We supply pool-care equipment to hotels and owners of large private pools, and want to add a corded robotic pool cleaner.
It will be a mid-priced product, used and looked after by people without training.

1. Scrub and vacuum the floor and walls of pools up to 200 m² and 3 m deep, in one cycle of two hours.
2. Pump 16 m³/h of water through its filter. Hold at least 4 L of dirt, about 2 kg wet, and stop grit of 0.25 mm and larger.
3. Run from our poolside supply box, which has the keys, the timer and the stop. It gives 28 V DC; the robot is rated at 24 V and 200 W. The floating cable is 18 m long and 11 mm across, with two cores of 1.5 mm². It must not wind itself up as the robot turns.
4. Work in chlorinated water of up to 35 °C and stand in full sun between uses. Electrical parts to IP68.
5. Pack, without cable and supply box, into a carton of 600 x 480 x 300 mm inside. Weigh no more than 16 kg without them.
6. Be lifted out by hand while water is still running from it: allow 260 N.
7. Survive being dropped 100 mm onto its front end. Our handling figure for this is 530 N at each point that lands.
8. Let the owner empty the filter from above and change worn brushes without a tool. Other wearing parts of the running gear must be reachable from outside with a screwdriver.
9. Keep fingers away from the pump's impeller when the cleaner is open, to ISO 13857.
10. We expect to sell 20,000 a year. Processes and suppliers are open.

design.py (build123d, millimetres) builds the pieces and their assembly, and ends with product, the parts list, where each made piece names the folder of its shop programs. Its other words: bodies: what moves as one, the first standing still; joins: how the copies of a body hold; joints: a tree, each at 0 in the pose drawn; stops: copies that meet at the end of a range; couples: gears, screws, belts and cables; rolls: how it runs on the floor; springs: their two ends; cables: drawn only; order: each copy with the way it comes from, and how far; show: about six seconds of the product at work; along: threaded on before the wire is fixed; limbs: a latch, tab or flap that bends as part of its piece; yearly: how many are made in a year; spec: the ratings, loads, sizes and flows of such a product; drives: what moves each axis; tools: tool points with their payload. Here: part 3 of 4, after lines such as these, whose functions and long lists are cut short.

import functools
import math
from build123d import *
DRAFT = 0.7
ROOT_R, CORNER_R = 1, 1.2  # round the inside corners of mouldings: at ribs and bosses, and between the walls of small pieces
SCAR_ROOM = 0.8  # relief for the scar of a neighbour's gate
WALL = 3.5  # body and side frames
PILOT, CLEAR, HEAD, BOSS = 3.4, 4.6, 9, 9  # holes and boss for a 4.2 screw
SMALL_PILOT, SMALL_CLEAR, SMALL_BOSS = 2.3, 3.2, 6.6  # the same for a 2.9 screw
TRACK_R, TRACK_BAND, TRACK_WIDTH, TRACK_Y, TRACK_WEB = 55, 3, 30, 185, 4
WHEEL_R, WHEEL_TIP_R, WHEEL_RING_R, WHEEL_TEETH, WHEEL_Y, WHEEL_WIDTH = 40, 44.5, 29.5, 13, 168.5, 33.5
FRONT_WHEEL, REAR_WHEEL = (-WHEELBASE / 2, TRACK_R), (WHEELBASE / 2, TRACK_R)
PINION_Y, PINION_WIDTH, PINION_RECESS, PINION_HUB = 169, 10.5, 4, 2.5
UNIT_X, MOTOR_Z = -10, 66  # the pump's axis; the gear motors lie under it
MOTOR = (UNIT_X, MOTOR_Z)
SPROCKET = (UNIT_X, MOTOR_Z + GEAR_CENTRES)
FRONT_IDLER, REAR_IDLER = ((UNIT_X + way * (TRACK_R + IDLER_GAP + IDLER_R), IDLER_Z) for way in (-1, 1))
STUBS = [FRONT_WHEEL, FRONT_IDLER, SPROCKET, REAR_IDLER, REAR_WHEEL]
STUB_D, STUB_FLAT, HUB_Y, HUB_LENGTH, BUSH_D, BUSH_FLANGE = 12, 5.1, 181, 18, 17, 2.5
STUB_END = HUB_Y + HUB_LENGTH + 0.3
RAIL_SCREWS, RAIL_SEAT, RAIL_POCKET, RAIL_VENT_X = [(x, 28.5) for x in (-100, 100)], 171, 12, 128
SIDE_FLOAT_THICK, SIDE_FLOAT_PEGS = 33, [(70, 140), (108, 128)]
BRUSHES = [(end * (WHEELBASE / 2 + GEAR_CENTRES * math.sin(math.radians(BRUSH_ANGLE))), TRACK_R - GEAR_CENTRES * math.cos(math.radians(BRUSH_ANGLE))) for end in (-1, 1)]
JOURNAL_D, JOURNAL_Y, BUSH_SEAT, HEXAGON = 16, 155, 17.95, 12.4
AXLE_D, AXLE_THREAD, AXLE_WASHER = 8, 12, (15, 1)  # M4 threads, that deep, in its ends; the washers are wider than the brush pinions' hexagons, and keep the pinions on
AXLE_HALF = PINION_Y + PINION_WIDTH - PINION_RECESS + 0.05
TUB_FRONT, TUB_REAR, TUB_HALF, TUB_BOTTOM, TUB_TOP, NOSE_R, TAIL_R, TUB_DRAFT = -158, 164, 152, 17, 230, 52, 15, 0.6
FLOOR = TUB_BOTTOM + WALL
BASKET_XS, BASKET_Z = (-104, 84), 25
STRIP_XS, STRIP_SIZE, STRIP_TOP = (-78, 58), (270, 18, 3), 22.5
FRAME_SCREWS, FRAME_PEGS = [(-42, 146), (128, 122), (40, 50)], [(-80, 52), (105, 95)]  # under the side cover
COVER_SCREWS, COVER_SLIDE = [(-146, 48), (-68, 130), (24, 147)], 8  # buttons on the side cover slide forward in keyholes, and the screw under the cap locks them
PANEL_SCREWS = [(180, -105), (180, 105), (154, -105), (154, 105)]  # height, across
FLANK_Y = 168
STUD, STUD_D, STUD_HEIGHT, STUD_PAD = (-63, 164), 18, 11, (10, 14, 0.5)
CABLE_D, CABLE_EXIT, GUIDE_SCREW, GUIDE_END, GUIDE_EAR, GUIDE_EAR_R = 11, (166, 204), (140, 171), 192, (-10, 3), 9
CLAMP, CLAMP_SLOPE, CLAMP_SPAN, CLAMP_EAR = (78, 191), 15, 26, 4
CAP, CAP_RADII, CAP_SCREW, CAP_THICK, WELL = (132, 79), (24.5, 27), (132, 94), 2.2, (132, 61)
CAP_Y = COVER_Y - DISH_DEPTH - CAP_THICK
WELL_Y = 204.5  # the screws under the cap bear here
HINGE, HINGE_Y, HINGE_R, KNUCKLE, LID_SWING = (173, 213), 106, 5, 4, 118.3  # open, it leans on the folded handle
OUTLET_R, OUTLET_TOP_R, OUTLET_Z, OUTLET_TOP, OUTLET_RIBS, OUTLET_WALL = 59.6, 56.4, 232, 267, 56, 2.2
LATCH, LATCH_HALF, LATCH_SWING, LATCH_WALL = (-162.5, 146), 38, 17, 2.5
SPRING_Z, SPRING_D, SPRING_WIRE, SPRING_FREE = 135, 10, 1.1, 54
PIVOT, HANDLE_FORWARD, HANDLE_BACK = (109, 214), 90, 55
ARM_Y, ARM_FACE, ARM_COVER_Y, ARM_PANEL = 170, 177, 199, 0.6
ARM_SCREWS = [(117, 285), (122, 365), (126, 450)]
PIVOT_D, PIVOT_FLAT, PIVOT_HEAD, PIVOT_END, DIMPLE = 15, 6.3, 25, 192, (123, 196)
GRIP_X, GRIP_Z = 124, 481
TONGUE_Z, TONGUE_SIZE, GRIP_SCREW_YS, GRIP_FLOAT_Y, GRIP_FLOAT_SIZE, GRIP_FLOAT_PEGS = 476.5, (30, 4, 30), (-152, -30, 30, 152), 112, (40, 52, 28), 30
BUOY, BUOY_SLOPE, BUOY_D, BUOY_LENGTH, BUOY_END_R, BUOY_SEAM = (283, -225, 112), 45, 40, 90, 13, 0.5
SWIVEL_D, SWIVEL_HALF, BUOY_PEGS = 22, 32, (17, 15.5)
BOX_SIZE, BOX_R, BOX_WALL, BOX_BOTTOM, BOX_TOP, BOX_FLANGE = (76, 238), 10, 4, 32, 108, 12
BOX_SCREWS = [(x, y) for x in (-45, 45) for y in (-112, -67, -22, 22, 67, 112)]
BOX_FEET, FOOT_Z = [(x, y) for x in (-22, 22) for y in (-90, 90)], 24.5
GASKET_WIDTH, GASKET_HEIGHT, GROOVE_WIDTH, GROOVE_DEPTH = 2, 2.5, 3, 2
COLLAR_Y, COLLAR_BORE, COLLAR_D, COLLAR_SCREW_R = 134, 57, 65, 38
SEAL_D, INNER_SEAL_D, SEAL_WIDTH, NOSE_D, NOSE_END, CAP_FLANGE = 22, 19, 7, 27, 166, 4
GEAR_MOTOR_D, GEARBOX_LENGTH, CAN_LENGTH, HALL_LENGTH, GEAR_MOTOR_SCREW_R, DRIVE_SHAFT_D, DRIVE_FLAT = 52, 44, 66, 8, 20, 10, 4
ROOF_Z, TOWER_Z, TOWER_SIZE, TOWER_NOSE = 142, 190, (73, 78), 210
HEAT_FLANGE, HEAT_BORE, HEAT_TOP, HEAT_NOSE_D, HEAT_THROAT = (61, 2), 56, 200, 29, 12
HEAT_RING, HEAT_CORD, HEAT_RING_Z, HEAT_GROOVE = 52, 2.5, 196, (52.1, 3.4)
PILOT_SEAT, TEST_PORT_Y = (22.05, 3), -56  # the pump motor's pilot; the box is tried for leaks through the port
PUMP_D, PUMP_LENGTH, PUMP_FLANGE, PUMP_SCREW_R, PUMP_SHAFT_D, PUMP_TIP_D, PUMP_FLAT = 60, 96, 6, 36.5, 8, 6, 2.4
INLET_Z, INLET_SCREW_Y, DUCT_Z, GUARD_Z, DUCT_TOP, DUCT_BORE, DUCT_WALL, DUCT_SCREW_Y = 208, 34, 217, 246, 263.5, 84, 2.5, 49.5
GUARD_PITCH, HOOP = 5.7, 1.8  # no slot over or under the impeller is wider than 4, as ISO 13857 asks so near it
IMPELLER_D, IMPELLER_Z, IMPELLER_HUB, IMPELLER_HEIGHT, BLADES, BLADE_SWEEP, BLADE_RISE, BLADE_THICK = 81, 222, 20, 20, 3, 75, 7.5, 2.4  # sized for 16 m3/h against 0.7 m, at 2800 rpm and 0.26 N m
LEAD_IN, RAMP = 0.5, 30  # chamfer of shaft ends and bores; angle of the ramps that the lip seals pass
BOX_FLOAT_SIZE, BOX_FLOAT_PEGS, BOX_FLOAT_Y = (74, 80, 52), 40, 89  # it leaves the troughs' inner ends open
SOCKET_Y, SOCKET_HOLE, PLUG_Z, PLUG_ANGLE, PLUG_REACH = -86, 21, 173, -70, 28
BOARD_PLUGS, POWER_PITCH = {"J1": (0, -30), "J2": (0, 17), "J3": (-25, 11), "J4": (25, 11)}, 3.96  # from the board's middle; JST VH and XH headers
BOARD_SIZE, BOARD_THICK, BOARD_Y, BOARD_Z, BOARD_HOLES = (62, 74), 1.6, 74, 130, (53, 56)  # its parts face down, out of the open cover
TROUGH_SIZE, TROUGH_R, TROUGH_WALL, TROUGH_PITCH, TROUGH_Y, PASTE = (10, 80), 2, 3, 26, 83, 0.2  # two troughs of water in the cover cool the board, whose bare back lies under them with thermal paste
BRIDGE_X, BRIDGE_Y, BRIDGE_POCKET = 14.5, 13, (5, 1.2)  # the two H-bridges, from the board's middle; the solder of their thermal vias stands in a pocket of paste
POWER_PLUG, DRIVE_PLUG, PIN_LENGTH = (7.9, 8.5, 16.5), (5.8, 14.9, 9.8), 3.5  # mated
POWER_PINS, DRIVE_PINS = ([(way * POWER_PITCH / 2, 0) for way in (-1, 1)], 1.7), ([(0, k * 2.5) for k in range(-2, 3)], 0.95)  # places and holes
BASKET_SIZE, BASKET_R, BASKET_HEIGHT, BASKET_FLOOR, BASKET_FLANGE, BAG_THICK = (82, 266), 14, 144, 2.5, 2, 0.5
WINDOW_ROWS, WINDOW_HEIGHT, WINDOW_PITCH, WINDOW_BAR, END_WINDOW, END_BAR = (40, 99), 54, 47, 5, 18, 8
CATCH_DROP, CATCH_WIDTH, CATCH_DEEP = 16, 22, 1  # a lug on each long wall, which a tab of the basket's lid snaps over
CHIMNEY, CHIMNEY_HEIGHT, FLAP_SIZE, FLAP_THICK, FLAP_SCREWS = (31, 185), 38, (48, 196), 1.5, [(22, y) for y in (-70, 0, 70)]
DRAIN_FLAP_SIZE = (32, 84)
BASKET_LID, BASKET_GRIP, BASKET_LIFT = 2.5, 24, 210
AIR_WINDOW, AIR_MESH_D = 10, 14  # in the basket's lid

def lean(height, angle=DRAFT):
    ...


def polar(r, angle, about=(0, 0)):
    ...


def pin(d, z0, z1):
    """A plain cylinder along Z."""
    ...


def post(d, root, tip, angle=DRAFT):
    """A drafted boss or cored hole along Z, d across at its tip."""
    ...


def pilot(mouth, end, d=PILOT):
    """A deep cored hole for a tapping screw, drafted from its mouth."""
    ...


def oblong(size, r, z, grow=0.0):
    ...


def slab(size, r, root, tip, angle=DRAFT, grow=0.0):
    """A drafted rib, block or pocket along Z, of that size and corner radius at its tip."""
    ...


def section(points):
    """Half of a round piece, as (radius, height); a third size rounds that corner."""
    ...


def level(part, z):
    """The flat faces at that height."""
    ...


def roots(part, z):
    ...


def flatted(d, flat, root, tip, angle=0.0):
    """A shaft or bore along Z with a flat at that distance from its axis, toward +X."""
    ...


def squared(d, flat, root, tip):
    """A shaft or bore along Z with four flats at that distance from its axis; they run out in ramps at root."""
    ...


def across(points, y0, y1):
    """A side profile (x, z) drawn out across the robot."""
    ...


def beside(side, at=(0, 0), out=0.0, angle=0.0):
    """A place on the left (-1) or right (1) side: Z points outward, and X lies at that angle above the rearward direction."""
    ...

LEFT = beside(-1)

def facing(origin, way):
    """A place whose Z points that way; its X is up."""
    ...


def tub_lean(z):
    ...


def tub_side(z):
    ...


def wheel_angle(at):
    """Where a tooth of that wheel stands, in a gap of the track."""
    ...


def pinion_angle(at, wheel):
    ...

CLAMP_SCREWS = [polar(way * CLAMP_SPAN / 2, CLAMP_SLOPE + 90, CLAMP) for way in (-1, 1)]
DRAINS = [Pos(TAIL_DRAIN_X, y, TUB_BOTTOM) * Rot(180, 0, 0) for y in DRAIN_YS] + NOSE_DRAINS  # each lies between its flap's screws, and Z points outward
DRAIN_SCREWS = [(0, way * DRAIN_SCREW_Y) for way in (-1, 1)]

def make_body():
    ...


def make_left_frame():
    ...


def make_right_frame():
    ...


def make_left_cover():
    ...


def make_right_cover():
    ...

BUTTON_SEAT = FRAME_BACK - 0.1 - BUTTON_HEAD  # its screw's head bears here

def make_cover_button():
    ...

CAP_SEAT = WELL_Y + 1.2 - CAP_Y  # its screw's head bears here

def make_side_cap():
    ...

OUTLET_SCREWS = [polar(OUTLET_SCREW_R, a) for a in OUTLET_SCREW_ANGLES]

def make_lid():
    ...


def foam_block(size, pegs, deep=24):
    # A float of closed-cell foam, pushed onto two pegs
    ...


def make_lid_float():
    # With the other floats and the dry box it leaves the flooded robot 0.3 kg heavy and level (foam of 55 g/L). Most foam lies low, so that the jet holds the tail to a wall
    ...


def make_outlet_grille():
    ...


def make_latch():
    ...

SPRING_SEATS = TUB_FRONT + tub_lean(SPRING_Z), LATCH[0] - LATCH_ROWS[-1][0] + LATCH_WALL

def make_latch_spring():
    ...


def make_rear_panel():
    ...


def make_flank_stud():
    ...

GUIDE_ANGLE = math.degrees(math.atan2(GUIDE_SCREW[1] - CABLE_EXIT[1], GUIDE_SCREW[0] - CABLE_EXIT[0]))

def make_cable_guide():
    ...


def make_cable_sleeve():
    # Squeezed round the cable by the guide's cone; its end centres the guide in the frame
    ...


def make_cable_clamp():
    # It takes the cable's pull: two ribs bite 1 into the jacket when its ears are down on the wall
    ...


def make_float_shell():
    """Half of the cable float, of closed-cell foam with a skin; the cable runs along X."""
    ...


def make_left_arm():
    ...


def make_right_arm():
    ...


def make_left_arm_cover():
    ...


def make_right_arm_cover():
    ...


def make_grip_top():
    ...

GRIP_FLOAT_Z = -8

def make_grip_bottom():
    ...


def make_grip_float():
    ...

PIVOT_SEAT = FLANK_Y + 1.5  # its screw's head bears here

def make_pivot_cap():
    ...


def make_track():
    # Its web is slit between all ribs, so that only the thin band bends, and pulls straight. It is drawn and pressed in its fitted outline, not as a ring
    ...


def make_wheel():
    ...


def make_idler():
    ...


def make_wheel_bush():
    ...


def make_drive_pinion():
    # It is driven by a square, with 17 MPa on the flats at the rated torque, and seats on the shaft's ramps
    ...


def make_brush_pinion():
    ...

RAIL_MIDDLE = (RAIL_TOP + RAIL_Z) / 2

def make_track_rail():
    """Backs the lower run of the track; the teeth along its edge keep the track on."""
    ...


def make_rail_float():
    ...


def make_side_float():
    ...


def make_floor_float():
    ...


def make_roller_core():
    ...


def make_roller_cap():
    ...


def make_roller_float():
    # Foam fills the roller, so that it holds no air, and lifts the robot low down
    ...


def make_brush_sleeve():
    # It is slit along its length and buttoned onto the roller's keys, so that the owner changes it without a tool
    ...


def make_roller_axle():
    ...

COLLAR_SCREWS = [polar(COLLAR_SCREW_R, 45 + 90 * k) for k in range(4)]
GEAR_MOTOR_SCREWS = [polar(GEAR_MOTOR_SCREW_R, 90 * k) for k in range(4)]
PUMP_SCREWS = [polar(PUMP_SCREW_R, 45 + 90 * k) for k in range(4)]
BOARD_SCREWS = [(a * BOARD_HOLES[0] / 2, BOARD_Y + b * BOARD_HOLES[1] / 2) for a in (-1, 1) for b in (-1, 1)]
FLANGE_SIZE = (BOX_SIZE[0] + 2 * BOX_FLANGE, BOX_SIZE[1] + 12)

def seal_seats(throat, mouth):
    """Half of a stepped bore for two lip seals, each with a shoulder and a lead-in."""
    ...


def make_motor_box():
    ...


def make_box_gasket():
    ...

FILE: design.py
def make_box_cover():
    top, shrink, trough_floor = TOWER_Z + BOX_WALL, -lean(ROOF_Z - BOX_TOP), BOARD_Z + PASTE + TROUGH_WALL
    with BuildPart() as cover:
        add([slab(FLANGE_SIZE, BOX_R, BOX_TOP, BOX_TOP + 4, 1.5), slab(BOX_SIZE, BOX_R, BOX_TOP, ROOF_Z, grow=shrink)])
        fillet(roots(cover, BOX_TOP + 4), CORNER_R)
        fillet(level(cover, ROOF_Z).edges(), 1.5 * BOX_WALL)
        add(slab(TOWER_SIZE, BOX_R, ROOF_Z - 2 * BOX_WALL, top))
        fillet(level(cover, ROOF_Z).edges().filter_by_position(Axis.Y, -TOWER_SIZE[1] / 2 - 1, TOWER_SIZE[1] / 2 + 1), CORNER_R)
        add(post(HEAT_BORE + 8.6, top - 1, HEAT_TOP))
        with Locations(*PUMP_SCREWS):
            add(post(BOSS, top - 1, top + 9))
        with Locations((0, BOX_FLOAT_Y)), GridLocations(0, BOX_FLOAT_PEGS, 1, 2):
            add(post(4, ROOF_Z - 1, ROOF_Z + 20))
        with GridLocations(0, 2 * INLET_SCREW_Y, 1, 2):
            add(post(BOSS - 0.6, top - 1, INLET_Z))
            fillet(roots(cover, top), CORNER_R / 2)
            add(pilot(INLET_Z, top), mode=Mode.SUBTRACT)
        with BuildPart(mode=Mode.SUBTRACT) as room:
            add(slab(BOX_SIZE, BOX_R, BOX_TOP - 1, ROOF_Z - BOX_WALL, grow=shrink - BOX_WALL + 0.1))
            fillet(level(room, ROOF_Z - BOX_WALL).edges(), BOX_WALL / 2)
            add(slab(TOWER_SIZE, BOX_R, ROOF_Z - 2 * BOX_WALL, TOWER_Z, grow=-BOX_WALL + 0.3))
            fillet(level(room, TOWER_Z).edges(), CORNER_R)
            with Locations(*BOARD_SCREWS):
                add(post(SMALL_BOSS - 0.4, ROOF_Z, BOARD_Z), mode=Mode.SUBTRACT)
            with Locations((0, TEST_PORT_Y)):
                add(post(BOSS, ROOF_Z, ROOF_Z - 10), mode=Mode.SUBTRACT)
            fillet([edge for edge in roots(room, ROOF_Z - BOX_WALL) if edge.is_closed], ROOT_R)
            with Locations((0, TROUGH_Y)), GridLocations(TROUGH_PITCH, 0, 2, 1):
                add(slab(TROUGH_SIZE, TROUGH_R, ROOF_Z, trough_floor - TROUGH_WALL, grow=TROUGH_WALL), mode=Mode.SUBTRACT)
            fillet(room.edges(Select.NEW).filter_by_position(Axis.Z, ROOF_Z - BOX_WALL - 0.01, ROOF_Z), ROOT_R)
        with BuildPart(mode=Mode.SUBTRACT) as troughs:  # open through the end wall, so that the water passes and drains
            with Locations((0, TROUGH_Y)), GridLocations(TROUGH_PITCH, 0, 2, 1):
                add(slab(TROUGH_SIZE, TROUGH_R, ROOF_Z + 1, trough_floor))
            fillet(level(troughs, trough_floor).edges(), ROOT_R)
        with Locations((0, BOARD_Y - BRIDGE_Y)), GridLocations(2 * BRIDGE_X, 0, 2, 1):
            add(post(BRIDGE_POCKET[0], BOARD_Z, BOARD_Z + PASTE + BRIDGE_POCKET[1]), mode=Mode.SUBTRACT)
        with Locations(*BOARD_SCREWS):
            add(pilot(BOARD_Z, BOARD_Z + 8.6, SMALL_PILOT), mode=Mode.SUBTRACT)
        with Locations((0, TEST_PORT_Y)):
            add(pilot(ROOF_Z, ROOF_Z - 10), mode=Mode.SUBTRACT)
        with Locations(*PUMP_SCREWS):
            add(pin(PILOT, TOWER_Z, top + 6.5), mode=Mode.SUBTRACT)
        flange, step, bore = HEAT_FLANGE[0] / 2 + 0.5, TOWER_Z + HEAT_FLANGE[1], HEAT_BORE / 2
        revolve(section([(0, TOWER_Z), (flange + 0.05, TOWER_Z), (flange, step, 0.5), (bore + 0.6, step), (bore + 0.05, step + 1.5), (bore - 0.02, HEAT_TOP), (0, HEAT_TOP)]), Axis.Z, mode=Mode.SUBTRACT)  # the heat cap's seat, with a lead-in for its ring
        with Locations(*BOX_SCREWS):
            add(pin(CLEAR, BOX_TOP, BOX_TOP + 4), mode=Mode.SUBTRACT)
        with Locations((0, SOCKET_Y)):  # panel hole of the cable socket
            add(post(SOCKET_HOLE + 0.1, ROOF_Z - BOX_WALL, ROOF_Z), mode=Mode.SUBTRACT)
    return cover.part


def heat_cap_outside():
    """Half of the heat cap from its nose down, without the ring's groove."""
    nose, spigot, flange, step = HEAT_NOSE_D / 2, HEAT_BORE / 2 - 0.08, HEAT_FLANGE[0] / 2, TOWER_Z + HEAT_FLANGE[1]
    return [(nose - LEAD_IN, TOWER_NOSE), (nose, TOWER_NOSE - LEAD_IN), (nose, HEAT_TOP), (spigot - LEAD_IN, HEAT_TOP), (spigot, HEAT_TOP - LEAD_IN), (spigot, step), (flange, step), (flange, TOWER_Z)]


def heat_cap_seats():
    """Half of its bore from the nose down, for lip seals 8 x 22 x 7 and 8 x 19 x 7."""
    outer, inner, step = SEAL_D / 2, INNER_SEAL_D / 2, TOWER_NOSE - SEAL_WIDTH
    return [(outer + 0.4, TOWER_NOSE), (outer, TOWER_NOSE - 0.8), (outer, step), (inner + 0.4, step), (inner, step - 0.8), (inner, step - SEAL_WIDTH), (HEAT_THROAT / 2, step - SEAL_WIDTH)]


def make_heat_cap():
    # The pump motor's face is screwed against it, with thermal paste, and the pump's draught washes it: the motor's 32 W warm it by 4 K, and the can by about 35 K
    seat, deep = PILOT_SEAT[0] / 2, TOWER_Z + PILOT_SEAT[1]
    with BuildPart() as cap:
        revolve(section([*heat_cap_outside(), (seat + LEAD_IN, TOWER_Z), (seat, TOWER_Z + LEAD_IN), (seat, deep), (HEAT_THROAT / 2, deep), *heat_cap_seats()[::-1]]), Axis.Z)
        with BuildSketch(Plane.XY.offset(HEAT_RING_Z)):
            Circle(HEAT_BORE / 2)
            Circle(HEAT_GROOVE[0] / 2, mode=Mode.SUBTRACT)
        extrude(amount=HEAT_GROOVE[1] / 2, both=True, mode=Mode.SUBTRACT)
    return cap.part


def make_box_float():
    return foam_block(BOX_FLOAT_SIZE, BOX_FLOAT_PEGS)


BEARING_WIDTH, BEARING_SEAT = 6, 21.96  # bearing 6900
BEARING_Y = NOSE_END - 2 * SEAL_WIDTH - 2 - BEARING_WIDTH
CAP_RING, CAP_CORD = 59, 2

def make_seal_cap():
    face, bore, groove = COLLAR_Y + CAP_FLANGE, SEAL_D / 2, (CAP_RING + CAP_CORD) / 2
    with BuildPart() as cap:
        with BuildSketch(Plane.XY.offset(COLLAR_Y)):
            Circle(COLLAR_D / 2 + 1.5)
            with Locations(*COLLAR_SCREWS):
                Circle(5.5)
        extrude(amount=CAP_FLANGE, taper=1.5)
        add([post(NOSE_D - 0.3, face, NOSE_END, 0.5), post(COLLAR_BORE - 0.4, COLLAR_Y, COLLAR_Y - 2)])
        with PolarLocations(0, 2, 45, 180):
            add(slab((56, 2), 0, face, face + 7))
        fillet(roots(cap, face), CORNER_R)
        revolve(section([(0, COLLAR_Y - 2), (GEAR_MOTOR_D / 2 + 0.5, COLLAR_Y - 2), (GEAR_MOTOR_D / 2 + 0.3, COLLAR_Y), (bore + 0.2, COLLAR_Y), (bore + 0.1, BEARING_Y - 0.5), (BEARING_SEAT / 2, BEARING_Y), (BEARING_SEAT / 2, BEARING_Y + BEARING_WIDTH),
                         (bore - 2.6, BEARING_Y + BEARING_WIDTH), *seal_seats(bore - 2.6, NOSE_END)]), Axis.Z, mode=Mode.SUBTRACT)  # lip seals 10 x 19 x 7 and 10 x 22 x 7
        revolve(section([(groove - 1.4, COLLAR_Y), (groove + 1.4, COLLAR_Y), (groove + 1.3, COLLAR_Y + 1.55, 0.5), (groove - 1.3, COLLAR_Y + 1.55, 0.5)]), Axis.Z, mode=Mode.SUBTRACT)
        with Locations(*COLLAR_SCREWS):
            add(pin(CLEAR, COLLAR_Y, face), mode=Mode.SUBTRACT)
        with Locations(*GEAR_MOTOR_SCREWS):
            add(pin(4.3, COLLAR_Y, face), mode=Mode.SUBTRACT)
    return cap.part


def make_bearing_spacer():
    # Backed by the motor's pilot, it keeps the bearing's outer ring in its seat
    length = BEARING_Y - COLLAR_Y - 2.7
    with BuildPart() as spacer:
        add(flatted(SEAL_D - 0.35, SEAL_D / 2 - SCAR_ROOM, 0, length, DRAFT))  # the flat takes the gate's scar
        add(post(SEAL_D - 4, length, 0), mode=Mode.SUBTRACT)
    return spacer.part


def hoop(r, root, tip):
    """A ring of a grid."""
    return post(2 * r + HOOP, root, tip) - post(2 * r - HOOP - 2 * lean(tip - root), tip, root)


def make_pump_inlet():
    # A grid too close for a finger; it centres the duct on the heat cap's nose
    r, height, vane, hub = DUCT_BORE / 2 + 1.9, DUCT_Z - INLET_Z, 6, SEAL_D + 12.6
    with BuildPart() as inlet:
        revolve(section([(r - 0.15, 0), (r + DUCT_WALL, 0), (r + DUCT_WALL - 0.15, height), (r, height)]), Axis.Z)
        add([post(hub, 0, vane), *(hoop((hub - HOOP) / 2 + k * GUARD_PITCH, 0, vane) for k in range(1, 5)), slab((2 * r + 2, 2), 0, 0, vane)])
        with Locations(*[(0, side * (r + hub / 2) / 2) for side in (-1, 1)]):
            add(slab((10, r - hub / 2 + 2), 0, 0, 3))
        with GridLocations(0, 2 * DUCT_SCREW_Y, 1, 2):
            add(post(SMALL_BOSS + 0.4, 0, height))
        with Locations(*[(0, side * (DUCT_SCREW_Y - 3)) for side in (-1, 1)]):
            add(slab((4, 4), 0, 0, height))
        with GridLocations(0, 2 * DUCT_SCREW_Y, 1, 2):
            add(pilot(height, 0, SMALL_PILOT), mode=Mode.SUBTRACT)
        with GridLocations(0, 2 * INLET_SCREW_Y, 1, 2):
            add(pin(CLEAR, 0, 3), mode=Mode.SUBTRACT)
        with GridLocations(0, 2 * INLET_SCREW_Y + 3, 1, 2):
            add(slab((10.4, 12), 0, vane + 1, 3), mode=Mode.SUBTRACT)
        add(post(HEAT_NOSE_D + 0.1, 0, vane), mode=Mode.SUBTRACT)
    return inlet.part


def make_pump_duct():
    # It ends just under the outlet grille; the guard in it straightens the jet, and keeps fingers out when the lid is up
    r, height, guard = DUCT_BORE / 2, DUCT_TOP - DUCT_Z, GUARD_Z - DUCT_Z
    with BuildPart() as duct:
        revolve(section([(r + 0.2, -2.5), (r + 1.2, -2.5), (r + 1.25, 0), (r + DUCT_WALL + 0.6, 0), (r + DUCT_WALL, height), (r + 0.1, height), (r - 0.15, guard)]), Axis.Z)
        add([hoop(r + HOOP / 2 - k * GUARD_PITCH, guard, guard + 7) for k in range(1, 8)])
        with PolarLocations((r + 4) / 2, 4, 45):
            add(slab((r - 2, HOOP), 0, guard, guard + 7))
        with Locations(*[(0, side * (DUCT_SCREW_Y - 1.5)) for side in (-1, 1)]):
            add(slab((9, 10), 3, 0, 2.5))
        with GridLocations(0, 2 * DUCT_SCREW_Y, 1, 2):
            add(pin(SMALL_CLEAR, 0, 2.5), mode=Mode.SUBTRACT)
    return duct.part


def blade(low, high, edge):
    """A vane of a left-hand screw, from low to high over its middle line, and thinner by edge at both ends: turned anticlockwise from above, it drives the water up."""
    steps = [(k / 6, edge + (1 - edge) * math.sin(math.pi * k / 6)) for k in range(7)]
    return Solid.make_loft([Wire.make_polygon([(*polar(r, -BLADE_SWEEP * t), 5 + BLADE_RISE * t + h * share) for r, h in ((IMPELLER_HUB / 2 - 1, low), (IMPELLER_D / 2, low), (IMPELLER_D / 2, high), (IMPELLER_HUB / 2 - 1, high))]) for t, share in steps])


def under_blade(tip):
    """All that lies under a vane's middle line. Its ends and its outer side slope away from the vane, down to the hub's foot."""
    side = lambda turn, z: Wire.make_polygon([(*polar(r, turn), h) for r, h in ((IMPELLER_HUB / 2 - 1, -1), (tip + 2, -1), (tip, z), (IMPELLER_HUB / 2 - 1, z))])
    ends = [Solid.make_loft([side(turn, z - BLADE_THICK / 4), side(turn + 6 * way, -0.5)], True) for turn, z, way in ((0, 5, 1), (-BLADE_SWEEP, 5 + BLADE_RISE, -1))]
    return Solid.make_loft([side(-BLADE_SWEEP * k / 6, 5 + BLADE_RISE * k / 6) for k in range(7)]).fuse(*ends)


IMPELLER_SEAT = IMPELLER_HEIGHT - 5  # its screw's head bears here


PUMP_RAMP = (PUMP_SHAFT_D - PUMP_TIP_D) / 2 / lean(1, RAMP)


def pump_ramp(z):
    """The cone between the shaft's two diameters, which opens the lip seals and seats the impeller."""
    return post(PUMP_TIP_D, z, z + PUMP_RAMP, RAMP)


def make_impeller():
    with BuildPart() as impeller:
        add(post(IMPELLER_HUB - 0.5, 0, IMPELLER_HEIGHT))
        with PolarLocations(0, BLADES):
            add(blade(-BLADE_THICK / 2, BLADE_THICK / 2, edge=0.5))
            add(post(IMPELLER_HUB + 0.3, IMPELLER_HEIGHT, 0) & under_blade(IMPELLER_HUB))  # under each blade the hub is drafted the other way
        revolve(section([(0, IMPELLER_SEAT), (5.4, IMPELLER_SEAT), (7, IMPELLER_HEIGHT), (0, IMPELLER_HEIGHT)]), Axis.Z, mode=Mode.SUBTRACT)
        revolve(section([(5.6, 0), (7.6, 0), (7.3, IMPELLER_SEAT - 5), (5.8, IMPELLER_SEAT - 5)]), Axis.Z, mode=Mode.SUBTRACT)
        add([pump_ramp(0), flatted(PUMP_TIP_D + 0.05, PUMP_FLAT + 0.03, 0, 6), flatted(PUMP_TIP_D + 0.05, PUMP_FLAT + 0.03, IMPELLER_HEIGHT, 6, 0.6)], mode=Mode.SUBTRACT)
    return impeller.part


def make_control_board():
    with BuildPart() as board:
        with BuildSketch():
            Rectangle(*BOARD_SIZE)
            chamfer(vertices(), 3)
            with GridLocations(*BOARD_HOLES, 2, 2):
                Circle(SMALL_CLEAR / 2, mode=Mode.SUBTRACT)
            for at, (pins, hole) in zip(BOARD_PLUGS.values(), (POWER_PINS, POWER_PINS, DRIVE_PINS, DRIVE_PINS)):
                with Locations(at), Locations(*pins):
                    Circle(hole / 2, mode=Mode.SUBTRACT)
        extrude(amount=BOARD_THICK)
    return board.part


# ---------------------------------------------------------------- filters and flaps

def basket_walls():
    """Each wall of the basket: where it faces, how far out it stands, and the width and the middles of its windows. The mesh's ends meet in an end wall's bar."""
    long = [(way, BASKET_SIZE[0] / 2, WINDOW_PITCH - WINDOW_BAR, [k * WINDOW_PITCH for k in range(-2, 3)]) for way in ((1, 0, 0), (-1, 0, 0))]
    return long + [(way, BASKET_SIZE[1] / 2, END_WINDOW, [k * (END_WINDOW + END_BAR) / 2 for k in (-1, 1)]) for way in ((0, 1, 0), (0, -1, 0))]


BASKET_WALL, BASKET_TAPER, BASKET_ROOM_R = 3.4, 0.55, 11.5  # at the floor
LID_SKIRT = 1.5, 8  # thick and deep


def basket_room(wall=0.0, bottom=BASKET_FLOOR, top=BASKET_HEIGHT):
    """The tapered room in the basket, or a form that far inside it; its corners keep their radius, so that a flat strip lines it."""
    size = lambda z: [s - 2 * (BASKET_WALL + wall - lean(z - BASKET_FLOOR, BASKET_TAPER)) for s in BASKET_SIZE]
    return Solid.make_loft([oblong(size(z), BASKET_ROOM_R - wall, z) for z in (bottom, top)], True)


def make_basket():
    face, catch = BASKET_SIZE[0] / 2, BASKET_HEIGHT - CATCH_DROP
    with BuildPart() as basket:
        with BuildSketch():
            RectangleRounded(*BASKET_SIZE, BASKET_R)
        extrude(amount=BASKET_HEIGHT)
        add([across([(way * x, z) for x, z in ((face - 1, catch), (face + CATCH_DEEP, catch), (face + CATCH_DEEP, catch + 1.5), (face - 1, catch + 8))], -CATCH_WIDTH / 2, CATCH_WIDTH / 2) for way in (-1, 1)])
        with BuildPart(mode=Mode.SUBTRACT):
            add(basket_room())
            add(slab(CHIMNEY, 6, 0, CHIMNEY_HEIGHT, grow=2), mode=Mode.SUBTRACT)  # dirt falls outside this riser and can't run back
            with Locations(*FLAP_SCREWS):
                add(post(SMALL_BOSS + 1.6, 0, CHIMNEY_HEIGHT, 1), mode=Mode.SUBTRACT)
            with Locations(*[(x - 4, y) for x, y in FLAP_SCREWS]):
                add(slab((4, 4.5), 0, 0, CHIMNEY_HEIGHT), mode=Mode.SUBTRACT)
        add(slab(CHIMNEY, 6, 0, CHIMNEY_HEIGHT), mode=Mode.SUBTRACT)
        with Locations(*FLAP_SCREWS):
            add([pin(SMALL_PILOT, CHIMNEY_HEIGHT - 10, CHIMNEY_HEIGHT), post(4, 0, CHIMNEY_HEIGHT - 12, 1)], mode=Mode.SUBTRACT)
        for way, out, width, middles in basket_walls():
            with Locations(facing((0, 0, 0), way)), Locations(*[(z, u) for z in WINDOW_ROWS for u in middles]):
                add(slab((WINDOW_HEIGHT, width), 0, out + 0.01, out - 3.6, 2), mode=Mode.SUBTRACT)
    return basket.part


def grip_window(reach=0):
    return facing((0, 0, BASKET_LID + (BASKET_GRIP - 6) / 2), (1, 0, 0)) * slab((BASKET_GRIP - 8, 76), 6, 3 + reach, -3)


def catch_window(way, reach=0):
    face = BASKET_SIZE[0] / 2
    return facing((0, 0, 3.3 - CATCH_DROP), (way, 0, 0)) * slab((7, CATCH_WIDTH + 1), 0, face + BASKET_FLANGE + 1 + reach, face)


def make_basket_lid():
    thick, deep = LID_SKIRT
    inside = BASKET_WALL - lean(BASKET_HEIGHT - BASKET_FLOOR, BASKET_TAPER) + BAG_THICK + 0.2  # the skirt closes the basket's mouth
    mouth = [s - 2 * inside for s in BASKET_SIZE]
    with BuildPart() as lid:
        add(slab((BASKET_SIZE[0] + 2 * BASKET_FLANGE, BASKET_SIZE[1]), BASKET_R, 0, BASKET_LID))
        add(slab(mouth, BASKET_ROOM_R - BAG_THICK, 0, -deep, 0.6, -0.1))
        add(slab(mouth, BASKET_ROOM_R - BAG_THICK, -deep, 0, 0.6, -0.2 - thick), mode=Mode.SUBTRACT)
        for way in (-1, 1):
            add(Pos(way * (BASKET_SIZE[0] + BASKET_FLANGE + 0.15) / 2, 0) * slab((BASKET_FLANGE - 0.6, CATCH_WIDTH + 18), 0, 0, -CATCH_DROP - 6, 0.55))
            add(catch_window(way), mode=Mode.SUBTRACT)
        add(slab((3, 96), 1, BASKET_LID, BASKET_LID + BASKET_GRIP))
        add(grip_window(), mode=Mode.SUBTRACT)
        with GridLocations(0, CHIMNEY[1], 1, 2):  # these windows bleed the air through a mesh, which the water presses up against their rims
            add([post(AIR_WINDOW, BASKET_LID, 0), pin(AIR_MESH_D, 0, BAG_THICK)], mode=Mode.SUBTRACT)
    return lid.part


def make_air_mesh():
    # The basket's lid is moulded onto it
    with BuildPart() as mesh:
        add(pin(AIR_MESH_D, 0, BAG_THICK))
    return mesh.part


BAG_TOP = BASKET_HEIGHT - 0.4


def make_filter_bag():
    # It stands on the core of the basket's mould, and the bars and rims are moulded onto it
    with BuildPart() as bag:
        add(basket_room(top=BAG_TOP))
        add(basket_room(BAG_THICK, top=BAG_TOP), mode=Mode.SUBTRACT)
    return bag.part


FLAP_MIDDLE, DRAIN_FLAP_MIDDLE = 4, -9  # from the riser's middle, and from the screws
FLAP_HOLE = 3


def make_intake_flap():
    with BuildPart() as flap:
        with BuildSketch():
            with Locations((FLAP_MIDDLE, 0)):
                RectangleRounded(*FLAP_SIZE, 5)
            with Locations(*FLAP_SCREWS):
                Circle(FLAP_HOLE / 2, mode=Mode.SUBTRACT)
        extrude(amount=FLAP_THICK)
    return flap.part


def make_drain_flap():
    with BuildPart() as flap:
        with BuildSketch():
            with Locations((DRAIN_FLAP_MIDDLE, 0)):
                RectangleRounded(*DRAIN_FLAP_SIZE, 5)
            with Locations(*DRAIN_SCREWS):
                Circle(FLAP_HOLE / 2, mode=Mode.SUBTRACT)
        extrude(amount=FLAP_THICK)
    return flap.part


def make_suction_strip():
    with BuildPart() as strip:
        with BuildSketch():
            Rectangle(STRIP_SIZE[1], STRIP_SIZE[0])
        extrude(amount=STRIP_SIZE[2])
    return strip.part


# ---------------------------------------------------------------- bought parts

def cross_recess(size, top):
    return [Rot(0, 0, a) * across([(-size / 2, top), (-size / 8, top - size / 2), (size / 8, top - size / 2), (size / 2, top)], -size / 10, size / 10) for a in (0, 90)]


def make_screw(d, length, head, height, point):
    """Pan head with a cross recess; the head bears on z = 0."""
    with BuildPart() as screw:
        revolve(section([(0, -length), (d / 2 - point / 2, -length), (d / 2, point - length), (d / 2, 0), (head / 2, 0), (head / 2, 0.55 * height), (0.42 * head, 0.85 * height), (0.3 * head, height), (0, height)]), Axis.Z)
        add(cross_recess(d, height), mode=Mode.SUBTRACT)
    return screw.part


def make_tapping_screw(d, length):
    return make_screw(d, length, 1.9 * d, 0.83 * d, 0.8 * d)


def make_cap_screw(length):
    with BuildPart() as screw:  # ISO 4762 M4
        revolve(section([(0, -length), (1.55, -length), (2, 0.5 - length), (2, 0), (3.5, 0), (3.5, 3.6), (3.1, 4), (0, 4)]), Axis.Z)
        with BuildSketch(Plane.XY.offset(2)):
            RegularPolygon(1.5, 6, major_radius=False)
        extrude(amount=2, mode=Mode.SUBTRACT)
    return screw.part


def make_ring(bore, outside, height):
    with BuildPart() as ring:
        revolve(section([(bore / 2, 0), (outside / 2, 0), (outside / 2, height), (bore / 2, height)]), Axis.Z)
    return ring.part


def make_grooved_pin(d, length):
    """ISO 8745: the ridges beside its three grooves run out at half its length. The grooves themselves are left out"""
    with BuildPart() as grooved:
        add(pin(d, 0, length))
        chamfer(grooved.edges().filter_by(GeomType.CIRCLE), d / 10)
        with PolarLocations(0.4 * d, 3):
            add(Solid.make_cone(0.13 * d, 0.09 * d, length / 2, Plane.XY.offset(d / 10)))
    return grooved.part


def make_o_ring(bore, cord):
    with BuildPart() as ring:
        Torus((bore + cord) / 2, cord / 2)
    return ring.part


def make_flanged_bush():
    """Plain bush 16 x 18 x 12; its flange stands on z = 0."""
    r, length, flange, lead = JOURNAL_D / 2, 12, 1, 0.8
    with BuildPart() as bush:
        revolve(section([(r, flange - length), (r + 1 - lean(lead, 30), flange - length), (r + 1, flange - length + lead), (r + 1, 0), (12, 0), (12, flange), (r + 0.3, flange), (r, flange - 0.3)]), Axis.Z)
        fillet(bush.edges().filter_by(GeomType.CIRCLE).group_by(Axis.Z)[-1].sort_by(SortBy.RADIUS)[-1], 0.2)
    return bush.part


def make_lip_seal(d, outside):
    """The dry side lies on z = 0; the sprung lip faces the water. It is drawn as fitted, without its garter spring"""
    r, h, w = d / 2, (outside - d) / 2, SEAL_WIDTH
    ring = [(0.93, 0), (1, 0.1), (1, 0.9), (0.93, 1), (0.76, 1), (0.72, 0.95), (0.72, 0.28)]
    lip = [(0.3, 0.28), (0.25, 0.42), (0.3, 0.56), (0.4, 0.66), (0.36, 0.88), (0.3, 0.95), (0.23, 0.95), (0, 0.72), (0.205, 0.28), (0.22, 0)]
    with BuildPart() as seal:
        revolve(section([*[(r + a * h, b * w) for a, b in ring], *[(r + a * w, b * w) for a, b in lip]]), Axis.Z)
    return seal.part


DRIVE_SHAFT_END = PINION_Y + PINION_WIDTH - PINION_RECESS - 0.7 - COLLAR_Y
GEAR_MOTOR_LENGTH = GEARBOX_LENGTH + CAN_LENGTH + HALL_LENGTH
LEAD_SOCKET = (10, 15, 6)  # five ways, entered from the side


def make_gear_motor():
    """Gearbox, motor can and Hall sensor cap; the face lies on z = 0."""
    r, can = GEAR_MOTOR_D / 2, -GEARBOX_LENGTH - CAN_LENGTH
    with BuildPart() as motor:
        revolve(section([(0, -GEAR_MOTOR_LENGTH), (r - 3, -GEAR_MOTOR_LENGTH), (r - 3, can), (r - 1.5, can), (r - 0.6, can + 1), (r - 0.6, -GEARBOX_LENGTH), (r, -GEARBOX_LENGTH), (r, -9.5), (r - 0.4, -9.5), (r - 0.4, -9), (r, -9),
                         (r, -0.4), (r - 0.4, 0), (SEAL_D / 2, 0), (SEAL_D / 2, 2.5), (0, 2.5)]), Axis.Z)
        with Locations((0, 0, -GEAR_MOTOR_LENGTH - LEAD_SOCKET[2] / 2)):
            Box(*LEAD_SOCKET)
        with Locations(*GEAR_MOTOR_SCREWS):
            add(pin(4, -9, 0), mode=Mode.SUBTRACT)
        add(pin(DRIVE_SHAFT_D + 0.2, -8, 3), mode=Mode.SUBTRACT)
    return motor.part


def make_gear_motor_shaft():
    square = PINION_Y - PINION_HUB - COLLAR_Y
    with BuildPart() as shaft:
        add([pin(DRIVE_SHAFT_D, -7.9, square), squared(DRIVE_SHAFT_D, DRIVE_FLAT, square, DRIVE_SHAFT_END)])
        add(post(2 * (DRIVE_FLAT - LEAD_IN), -8, DRIVE_SHAFT_END, RAMP), mode=Mode.INTERSECT)  # lead-in for bearing, seals and pinion
        add(pin(4, DRIVE_SHAFT_END - 12, DRIVE_SHAFT_END), mode=Mode.SUBTRACT)
    return shaft.part


PUMP_TERMINAL, PUMP_TERMINAL_Z = 4, 100  # its terminal block: how far it stands out, and how high
PUMP_SHAFT_END = IMPELLER_Z + IMPELLER_SEAT - 0.2 - TOWER_Z


def make_pump_motor():
    r = PUMP_D / 2
    with BuildPart() as motor:
        revolve(section([(0, -PUMP_LENGTH - 5), (11, -PUMP_LENGTH - 5), (11, -PUMP_LENGTH), (r - 2, -PUMP_LENGTH), (r, 2 - PUMP_LENGTH), (r, 0), (SEAL_D / 2, 0), (SEAL_D / 2, 2.5), (0, 2.5)]), Axis.Z)
        with BuildSketch():
            Circle(r + 1.5)
            with PolarLocations(PUMP_SCREW_R - 3, 4, 45):
                SlotCenterToCenter(6, 9)
            with Locations(*PUMP_SCREWS):
                Circle(CLEAR / 2, mode=Mode.SUBTRACT)
        extrude(amount=-PUMP_FLANGE)
        with Locations((0, r, PUMP_TERMINAL_Z - TOWER_Z)):
            Box(12, 2 * PUMP_TERMINAL, 7)
        add(pin(PUMP_SHAFT_D + 0.2, -12, 3), mode=Mode.SUBTRACT)
    return motor.part


def make_pump_shaft():
    step = IMPELLER_Z - TOWER_Z
    with BuildPart() as shaft:
        add([pin(PUMP_SHAFT_D, -11.9, step), pump_ramp(step), flatted(PUMP_TIP_D, PUMP_FLAT, step, PUMP_SHAFT_END)])
        add(post(PUMP_TIP_D - 2 * LEAD_IN, -12, PUMP_SHAFT_END, RAMP), mode=Mode.INTERSECT)
        add(pin(3, PUMP_SHAFT_END - 11, PUMP_SHAFT_END), mode=Mode.SUBTRACT)
    return shaft.part


def make_connector(size, pins, hole):
    """A header on the board with its latching plug in it, drawn as one block"""
    with BuildPart() as connector:
        Box(*size, align=(Align.CENTER, Align.CENTER, Align.MIN))
        chamfer(connector.edges().group_by(Axis.Z)[-1], 0.5)
        with Locations(*pins):
            add(pin(hole - 0.2, -PIN_LENGTH, 0))
    return connector.part


def make_cable_socket():
    """Its flange's sealing washer lies on z = 0."""
    r = SOCKET_HOLE / 2
    with BuildPart() as socket:
        revolve(section([(0, -13), (r - 0.7, -13), (r, -12.3), (r, 1), (14, 1), (14, 4), (10, 4), (10, 15), (8, 15), (8, 7), (0, 7)]), Axis.Z)
        with Locations((-3.5, 0, -15), (3.5, 0, -15)):
            Cylinder(1.2, 4)  # solder cups
    return socket.part


def make_socket_nut():
    with BuildPart() as nut:
        with BuildSketch():
            RegularPolygon(13, 6, major_radius=False)
            Circle(SOCKET_HOLE / 2, mode=Mode.SUBTRACT)
        extrude(amount=5)
    return nut.part


def make_cable_plug():
    """An elbow whose cable leaves along +X. Its screw collar turns by itself, but is drawn in one with it"""
    elbow = PLUG_Z - ROOF_Z
    with BuildPart() as plug:
        revolve(section([(0, 7), (7.9, 7), (7.9, 15), (10, 15), (10, 4.5), (13.5, 4.5), (13.5, 19), (10, 21), (10, elbow + 7), (7, elbow + 10), (0, elbow + 10)]), Axis.Z)
        with Locations(facing((0, 0, elbow), (1, 0, 0))):
            add(post(16, 0, PLUG_REACH, 3))
    return plug.part


def make_swivel_body():
    r = SWIVEL_D / 2
    with BuildPart() as swivel:
        revolve(section([(r, 0.1), (r, SWIVEL_HALF - 0.6), (r - 0.6, SWIVEL_HALF), (0, SWIVEL_HALF), (0, 12.1), (5.05, 12.1), (5.05, 0.1)]), Axis.Z)
    return swivel.part


def make_swivel_rotor():
    r = SWIVEL_D / 2 - 1
    with BuildPart() as rotor:
        revolve(section([(0, -12), (5, -12), (5, 0), (r, 0), (r, SWIVEL_HALF - 0.6), (r - 0.6, SWIVEL_HALF), (0, SWIVEL_HALF)]), Axis.Z)
    return rotor.part


def make_supply_plug():
    with BuildPart() as plug:
        revolve(section([(0, 0), (7, 0), (10, 16), (10, 28), (13.5, 29), (13.5, 44), (8, 44), (8, 48), (0, 48)]), Axis.Z)
    return plug.part


# ---------------------------------------------------------------- assembly

SIDES = (-1, 1)
UNIT = Pos(UNIT_X, 0, 0)
DOWN = Rot(180, 0, 0)
BUOY_WAY = Vector(math.cos(math.radians(BUOY_SLOPE)), 0, -math.sin(math.radians(BUOY_SLOPE)))
SUPPLY_PLUG = (440, BUOY[1], 13.5)
ROLLERS = [(side, at, pinion_angle(at, wheel)) for side in SIDES for at, wheel in zip(BRUSHES, (FRONT_WHEEL, REAR_WHEEL))]
DRIVE_ANGLE = pinion_angle(MOTOR, SPROCKET)
INSIDE_LEAN = WALL + 0.02


def from_inside(side, at):
    """A screw that goes outward through the body's side wall."""
    return beside(side, at, tub_side(at[1]) - INSIDE_LEAN) * DOWN


CLAMP_PLACE = from_inside(-1, CLAMP) * Rot(TUB_DRAFT, 0, 0) * Rot(0, 0, -CLAMP_SLOPE)


BOARD_PLACE = UNIT * Pos(0, BOARD_Y, BOARD_Z) * DOWN


def basket_place(k, z=0.0):
    return Pos(BASKET_XS[k], 0, BASKET_Z + z) * Rot(0, 0, 180 * k)


if __name__ == "__main__":
    track, wheel, idler, bush, side_float = make_track(), make_wheel(), make_idler(), make_wheel_bush(), make_side_float()
    rail, side_cap, stud, float_shell, pivot_cap, grip_float = make_track_rail(), make_side_cap(), make_flank_stud(), make_float_shell(), make_pivot_cap(), make_grip_float()
    drive_pinion, brush_pinion, core, roller_cap, sleeve, axle = make_drive_pinion(), make_brush_pinion(), make_roller_core(), make_roller_cap(), make_brush_sleeve(), make_roller_axle()
    seal_cap, gear_motor, gear_shaft, inner_seal, outer_seal = make_seal_cap(), make_gear_motor(), make_gear_motor_shaft(), make_lip_seal(DRIVE_SHAFT_D, INNER_SEAL_D), make_lip_seal(DRIVE_SHAFT_D, SEAL_D)
    basket, basket_lid, air_mesh, bag, intake_flap, drain_flap, strip = make_basket(), make_basket_lid(), make_air_mesh(), make_filter_bag(), make_intake_flap(), make_drain_flap(), make_suction_strip()
    button, roller_float, rail_float, power_connector, drive_connector = make_cover_button(), make_roller_float(), make_rail_float(), make_connector(POWER_PLUG, *POWER_PINS), make_connector(DRIVE_PLUG, *DRIVE_PINS)
    screw_13, screw_16, screw_19, small_screw = (make_tapping_screw(*size) for size in ((4.2, 13), (4.2, 16), (4.2, 19), (2.9, 9.5)))
    motor_screw, pinion_screw, bonded_seal, pinion_washer = make_cap_screw(12), make_screw(4, 10, 8, 3.1, 0.5), make_ring(4.1, 7, 1), make_ring(4.3, 12, 1)
    outer_ring, inner_ring, cap_ring, friction_ring = make_ring(14.3, SEAL_D, BEARING_WIDTH), make_ring(DRIVE_SHAFT_D, 14.2, BEARING_WIDTH), make_o_ring(CAP_RING, CAP_CORD), make_o_ring(PIVOT_D, 2.5)
    flanged_bush, axle_washer, spacer = make_flanged_bush(), make_ring(4.3, *AXLE_WASHER), make_bearing_spacer()
    hinge_pin, latch_pin = make_grooved_pin(4, 14), make_grooved_pin(3, 8)
    pinion_seat = PINION_Y + PINION_WIDTH - PINION_RECESS - 0.5
    assembly = Compound(children=[
        Pos(0, 0, 0) * make_body(),  # Body-1
        LEFT * make_left_frame(),  # Left frame-1
        LEFT * make_right_frame(),  # Right frame-1
        LEFT * make_left_cover(),  # Left cover-1
        LEFT * make_right_cover(),  # Right cover-1
        *[Location(Plane((CAP[0], side * CAP_Y, CAP[1]), x_dir=(-side, 0, 0), z_dir=(0, side, 0))) * side_cap for side in SIDES],  # Side cap
        *[beside(side, STUD, FLANK_Y) * stud for side in SIDES],  # Flank stud
        facing((0, 0, 0), (1, 0, 0)) * make_rear_panel(),  # Rear panel-1
        Pos(0, 0, 0) * make_lid(),  # Lid-1
        Pos(0, 0, 0) * make_lid_float(),  # Lid float-1
        Pos(UNIT_X, 0, OUTLET_Z) * make_outlet_grille(),  # Outlet grille-1
        *[beside(side, HINGE, HINGE_Y - 7) * hinge_pin for side in SIDES],  # Hinge pin
        facing((LATCH[0], 0, LATCH[1]), (-1, 0, 0)) * make_latch(),  # Latch-1
        facing((SPRING_SEATS[0] - 0.03, 0, SPRING_Z), (-1, 0, 0)) * make_latch_spring(),  # Latch spring-1
        *[beside(side, LATCH, LATCH_HALF - 8.2) * latch_pin for side in SIDES],  # Latch pin
        LEFT * make_left_arm(),  # Left arm-1
        LEFT * make_right_arm(),  # Right arm-1
        LEFT * make_left_arm_cover(),  # Left arm cover-1
        LEFT * make_right_arm_cover(),  # Right arm cover-1
        Pos(GRIP_X, 0, GRIP_Z) * make_grip_top(),  # Grip top-1
        Pos(GRIP_X, 0, GRIP_Z) * make_grip_bottom(),  # Grip bottom-1
        *[Pos(GRIP_X, side * GRIP_FLOAT_Y, GRIP_Z + GRIP_FLOAT_Z) * grip_float for side in SIDES],  # Grip float
        *[beside(side, PIVOT) * pivot_cap for side in SIDES],  # Pivot cap
        *[beside(side, PIVOT, (FLANK_Y + ARM_Y) / 2) * friction_ring for side in SIDES],  # Friction ring
        beside(-1, CABLE_EXIT, FLANK_Y, GUIDE_ANGLE) * make_cable_guide(),  # Cable guide-1
        beside(-1, CABLE_EXIT, FLANK_Y) * make_cable_sleeve(),  # Cable sleeve-1
        CLAMP_PLACE * make_cable_clamp(),  # Cable clamp-1
        *[beside(side, (BUOY[0], BUOY[2]), side * BUOY[1], -BUOY_SLOPE) * float_shell for side in SIDES],  # Float shell
        facing(BUOY, -BUOY_WAY) * make_swivel_body(),  # Swivel body-1
        facing(BUOY, BUOY_WAY) * make_swivel_rotor(),  # Swivel rotor-1
        facing(SUPPLY_PLUG, (1, 0, 0)) * make_supply_plug(),  # Supply plug-1
        *[Pos(0, side * TRACK_Y, 0) * LEFT * track for side in SIDES],  # Track
        *[beside(side, at, WHEEL_Y, wheel_angle(at)) * wheel for side in SIDES for at in (FRONT_WHEEL, SPROCKET, REAR_WHEEL)],  # Wheel
        *[beside(side, at, WHEEL_Y) * idler for side in SIDES for at in (FRONT_IDLER, REAR_IDLER)],  # Idler
        *[beside(side, at, STUB_END) * bush for side in SIDES for at in STUBS],  # Wheel bush
        *[Location(Plane((0, 0, 0), x_dir=(-side, 0, 0), z_dir=(0, side, 0))) * rail for side in SIDES],  # Track rail
        *[beside(side, (0, RAIL_MIDDLE), FLANK_Y + 0.5) * rail_float for side in SIDES],  # Rail float
        *[Pos(0, side * (FLANK_Y + SIDE_FLOAT_THICK / 2), 0) * LEFT * side_float for side in SIDES],  # Side float
        UNIT * Pos(0, 0, FLOOR) * make_floor_float(),  # Floor float-1
        *[beside(side, at, 0, angle) * core for side, at, angle in ROLLERS],  # Roller core
        *[beside(side, at, 0, angle) * roller_cap for side, at, angle in ROLLERS],  # Roller cap
        *[beside(side, at, 0, angle) * roller_float for side, at, angle in ROLLERS],  # Roller float
        *[beside(side, at, 0, angle) * sleeve for side, at, angle in ROLLERS],  # Brush sleeve
        *[beside(side, at, PINION_Y, angle) * brush_pinion for side, at, angle in ROLLERS],  # Brush pinion
        *[beside(side, at, JOURNAL_Y + 1) * DOWN * flanged_bush for side, at, _ in ROLLERS],  # Roller bush
        *[beside(-1, at) * axle for at in BRUSHES],  # Roller axle
        *[beside(side, at, AXLE_HALF) * axle_washer for side, at, _ in ROLLERS],  # Axle washer
        *[beside(side, at, AXLE_HALF + AXLE_WASHER[1]) * pinion_screw for side, at, _ in ROLLERS],  # Axle screw
        UNIT * make_motor_box(),  # Motor box-1
        UNIT * make_box_cover(),  # Box cover-1
        UNIT * Pos(0, BOX_FLOAT_Y, ROOF_Z) * make_box_float(),  # Box float-1
        UNIT * Pos(0, 0, BOX_TOP - GROOVE_DEPTH) * make_box_gasket(),  # Box gasket-1
        *[beside(side, MOTOR) * seal_cap for side in SIDES],  # Seal cap
        *[beside(side, MOTOR, COLLAR_Y + 0.78) * cap_ring for side in SIDES],  # Cap ring
        *[beside(side, MOTOR, COLLAR_Y) * gear_motor for side in SIDES],  # Gear motor
        *[beside(side, MOTOR, COLLAR_Y, DRIVE_ANGLE) * gear_shaft for side in SIDES],  # Gear motor shaft
        *[beside(side, MOTOR, BEARING_Y) * outer_ring for side in SIDES],  # Bearing outer ring
        *[beside(side, MOTOR, BEARING_Y) * inner_ring for side in SIDES],  # Bearing inner ring

        *[beside(side, MOTOR, COLLAR_Y + 2.6) * spacer for side in SIDES],  # Bearing spacer
        *[beside(side, MOTOR, NOSE_END - 2 * SEAL_WIDTH) * inner_seal for side in SIDES],  # Inner drive seal
        *[beside(side, MOTOR, NOSE_END - SEAL_WIDTH) * outer_seal for side in SIDES],  # Outer drive seal
        *[beside(side, MOTOR, PINION_Y, DRIVE_ANGLE) * drive_pinion for side in SIDES],  # Drive pinion
        *[beside(side, MOTOR, pinion_seat) * pinion_washer for side in SIDES],  # Pinion washer
        *[beside(side, MOTOR, pinion_seat + 1) * pinion_screw for side in SIDES],  # Pinion screw
        *[beside(side, MOTOR, COLLAR_Y + CAP_FLANGE) * Pos(at) * bonded_seal for side in SIDES for at in GEAR_MOTOR_SCREWS],  # Bonded seal
        *[beside(side, MOTOR, COLLAR_Y + CAP_FLANGE + 1) * Pos(at) * motor_screw for side in SIDES for at in GEAR_MOTOR_SCREWS],  # Gear motor screw
        UNIT * make_heat_cap(),  # Heat cap-1
        UNIT * Pos(0, 0, HEAT_RING_Z) * make_o_ring(HEAT_RING, HEAT_CORD),  # Heat cap ring-1
        UNIT * Pos(0, TEST_PORT_Y, ROOF_Z) * make_ring(4.3, 9, 1.5),  # Port seal-1
        UNIT * Pos(0, TEST_PORT_Y, ROOF_Z + 1.5) * screw_13,  # Port screw-1
        UNIT * Pos(0, 0, TOWER_Z) * make_pump_motor(),  # Pump motor-1
        UNIT * Pos(0, 0, TOWER_Z) * make_pump_shaft(),  # Pump shaft-1
        UNIT * Pos(0, 0, TOWER_NOSE - 2 * SEAL_WIDTH) * make_lip_seal(PUMP_SHAFT_D, INNER_SEAL_D),  # Inner pump seal-1
        UNIT * Pos(0, 0, TOWER_NOSE - SEAL_WIDTH) * make_lip_seal(PUMP_SHAFT_D, SEAL_D),  # Outer pump seal-1
        UNIT * Pos(0, 0, IMPELLER_Z) * make_impeller(),  # Impeller-1
        UNIT * Pos(0, 0, IMPELLER_Z + IMPELLER_SEAT) * make_ring(3.2, 9, 0.8),  # Impeller washer-1
        UNIT * Pos(0, 0, IMPELLER_Z + IMPELLER_SEAT + 0.8) * make_screw(3, 10, 5.6, 2.4, 0.4),  # Impeller screw-1
        UNIT * Pos(0, 0, INLET_Z) * make_pump_inlet(),  # Pump inlet-1
        UNIT * Pos(0, 0, DUCT_Z) * make_pump_duct(),  # Pump duct-1
        BOARD_PLACE * make_control_board(),  # Control board-1
        BOARD_PLACE * Pos(*BOARD_PLUGS["J1"], BOARD_THICK) * power_connector,  # Supply connector-1
        BOARD_PLACE * Pos(*BOARD_PLUGS["J2"], BOARD_THICK) * power_connector,  # Pump connector-1
        *[BOARD_PLACE * Pos(*BOARD_PLUGS[plug], BOARD_THICK) * drive_connector for plug in ("J3", "J4")],  # Drive connector
        UNIT * Pos(0, SOCKET_Y, ROOF_Z) * make_cable_socket(),  # Cable socket-1
        UNIT * Pos(0, SOCKET_Y, ROOF_Z) * make_ring(SOCKET_HOLE, 28, 1.2),  # Socket seal-1
        UNIT * Pos(0, SOCKET_Y, ROOF_Z - BOX_WALL - 5) * make_socket_nut(),  # Socket nut-1
        UNIT * Pos(0, SOCKET_Y, ROOF_Z) * Rot(0, 0, PLUG_ANGLE) * make_cable_plug(),  # Cable plug-1
        *[basket_place(k) * basket for k in (0, 1)],  # Basket
        *[basket_place(k, BASKET_HEIGHT) * basket_lid for k in (0, 1)],  # Basket lid
        *[basket_place(k, BASKET_HEIGHT) * Pos(0, way * CHIMNEY[1] / 2) * air_mesh for k in (0, 1) for way in (-1, 1)],  # Air mesh
        *[basket_place(k) * bag for k in (0, 1)],  # Filter bag
        *[basket_place(k, CHIMNEY_HEIGHT) * intake_flap for k in (0, 1)],  # Intake flap
        *[place * drain_flap for place in DRAINS],  # Drain flap
        *[facing((x - STRIP_SIZE[2] / 2, 0, STRIP_TOP - STRIP_SIZE[1] / 2), (1, 0, 0)) * strip for x in STRIP_XS],  # Suction strip
        *[beside(side, at, FLANK_Y) * screw_16 for side in SIDES for at in FRAME_SCREWS],  # Frame screw
        *[beside(side, at, RAIL_SEAT) * screw_19 for side in SIDES for at in RAIL_SCREWS],  # Rail screw
        *[beside(side, at, BUTTON_SEAT) * button for side in SIDES for at in COVER_SCREWS],  # Cover button
        *[beside(side, at, BUTTON_SEAT) * DOWN * screw_19 for side in SIDES for at in COVER_SCREWS],  # Cover screw
        *[beside(side, WELL, WELL_Y) * screw_16 for side in SIDES],  # Well screw
        *[beside(side, CAP_SCREW, CAP_Y + CAP_SEAT) * small_screw for side in SIDES],  # Side cap screw
        *[beside(side, at, STUB_END + BUSH_FLANGE) * screw_16 for side in SIDES for at in STUBS],  # Bush screw
        *[beside(side, STUD, FLANK_Y + 4) * screw_16 for side in SIDES],  # Stud screw
        beside(-1, GUIDE_SCREW, FLANK_Y + 4) * screw_16,  # Guide screw-1
        *[from_inside(-1, at) * Pos(0, 0, CLAMP_EAR + 0.02) * screw_19 for at in CLAMP_SCREWS],  # Clamp screw
        *[beside(side, PIVOT, PIVOT_SEAT) * screw_16 for side in SIDES],  # Pivot screw
        *[facing((TUB_REAR - tub_lean(z) - INSIDE_LEAN, y, z), (-1, 0, 0)) * screw_13 for z, y in PANEL_SCREWS],  # Panel screw
        *[beside(side, at, ARM_FACE - 3) * DOWN * screw_16 for side in SIDES for at in ARM_SCREWS],  # Arm screw
        *[Pos(GRIP_X, y, TONGUE_Z - 2.5) * DOWN * screw_19 for y in GRIP_SCREW_YS],  # Grip screw
        *[UNIT * Pos(*at, OUTLET_Z - OUTLET_WALL) * DOWN * small_screw for at in OUTLET_SCREWS],  # Grille screw
        *[UNIT * Pos(*at, FOOT_Z - WALL) * DOWN * screw_13 for at in BOX_FEET],  # Foot screw
        *[UNIT * Pos(*at, BOX_TOP + 4) * screw_16 for at in BOX_SCREWS],  # Box screw
        *[beside(side, MOTOR, COLLAR_Y + CAP_FLANGE) * Pos(at) * screw_16 for side in SIDES for at in COLLAR_SCREWS],  # Seal cap screw
        *[UNIT * Pos(*at, TOWER_Z - PUMP_FLANGE) * DOWN * screw_16 for at in PUMP_SCREWS],  # Pump screw
        *[UNIT * Pos(0, side * INLET_SCREW_Y, INLET_Z + 3) * screw_16 for side in SIDES],  # Inlet screw
        *[UNIT * Pos(0, side * DUCT_SCREW_Y, DUCT_Z + 2.5) * small_screw for side in SIDES],  # Duct screw
        *[UNIT * Pos(*at, BOARD_Z - BOARD_THICK) * DOWN * small_screw for at in BOARD_SCREWS],  # Board screw
        *[basket_place(k, CHIMNEY_HEIGHT + FLAP_THICK) * Pos(at) * small_screw for k in (0, 1) for at in FLAP_SCREWS],  # Flap screw
        *[place * Pos(*at, FLAP_THICK) * small_screw for place in DRAINS for at in DRAIN_SCREWS],  # Drain screw
    ])


def copies(name, *numbers):
    return [f"{name}-{n}" for n in numbers]


def first(name, count, start=0):
    return copies(name, *range(start + 1, start + count + 1))


def made(name, material, finish, **more):
    return {name: {"folder": name.lower().replace(" ", "_"), "material": material, "finish": finish, **more}}


def each(names, **entry):
    return {name: entry for name in names}


def tapped(d, pitch, start, end, male=False):
    return {"male": male, "d": d, "pitch": pitch, "from": list(start), "to": list(end)}


def put(names, way=None, travel=0, **more):
    return {"put": [names] if isinstance(names, str) else names, **({"from": list(way), "travel": travel} if way else {}), **more}


def hinge(name, at, axis=(0, 1, 0), on="frame", **more):
    return {"name": name, "type": "hinge", "on": on, "moves": name, "at": list(at), "axis": list(axis), **more}


BLACK, WHITE, GREY, STAINLESS, FOAM = "#151516 plastic", "#f2f2f3 plastic", "#8c8c8e plastic", "stainless steel", "white foam"
GEAR_MOTOR = "planetary gear motor 52 mm, 24 V 1.5 A, 24:1, 140 rpm, 1.4 N m, Hall sensor, stainless shaft 10 mm with an 8 mm square"
PUMP_MOTOR = "brushed DC pump motor 60 mm, 24 V 5 A, 2800 rpm, 0.3 N m, thermal cut-out, two ball bearings, stainless shaft 8 mm"
SWIVEL, SOCKET = "cable swivel, sealed slip ring, 2 poles, 30 V 10 A, IP68", "panel socket 21 mm with nut and seal, 2 poles, keyed, 30 A, IP68"
SIDE_NAMES = {-1: "left", 1: "right"}
UP, BELOW = (0, 0, 1), (0, 0, -1)
CONNECTORS = ["Supply connector-1", "Pump connector-1", *first("Drive connector", 2)]

pieces = {
    **made("Body", "ASA", BLACK), **made("Left frame", "ASA", BLACK), **made("Right frame", "ASA", BLACK),
    **made("Left cover", "ASA", WHITE), **made("Right cover", "ASA", WHITE), **made("Cover button", "acetal (POM)", WHITE), **made("Side cap", "ASA", WHITE), **made("Rear panel", "ASA", WHITE), **made("Lid", "ASA", WHITE),
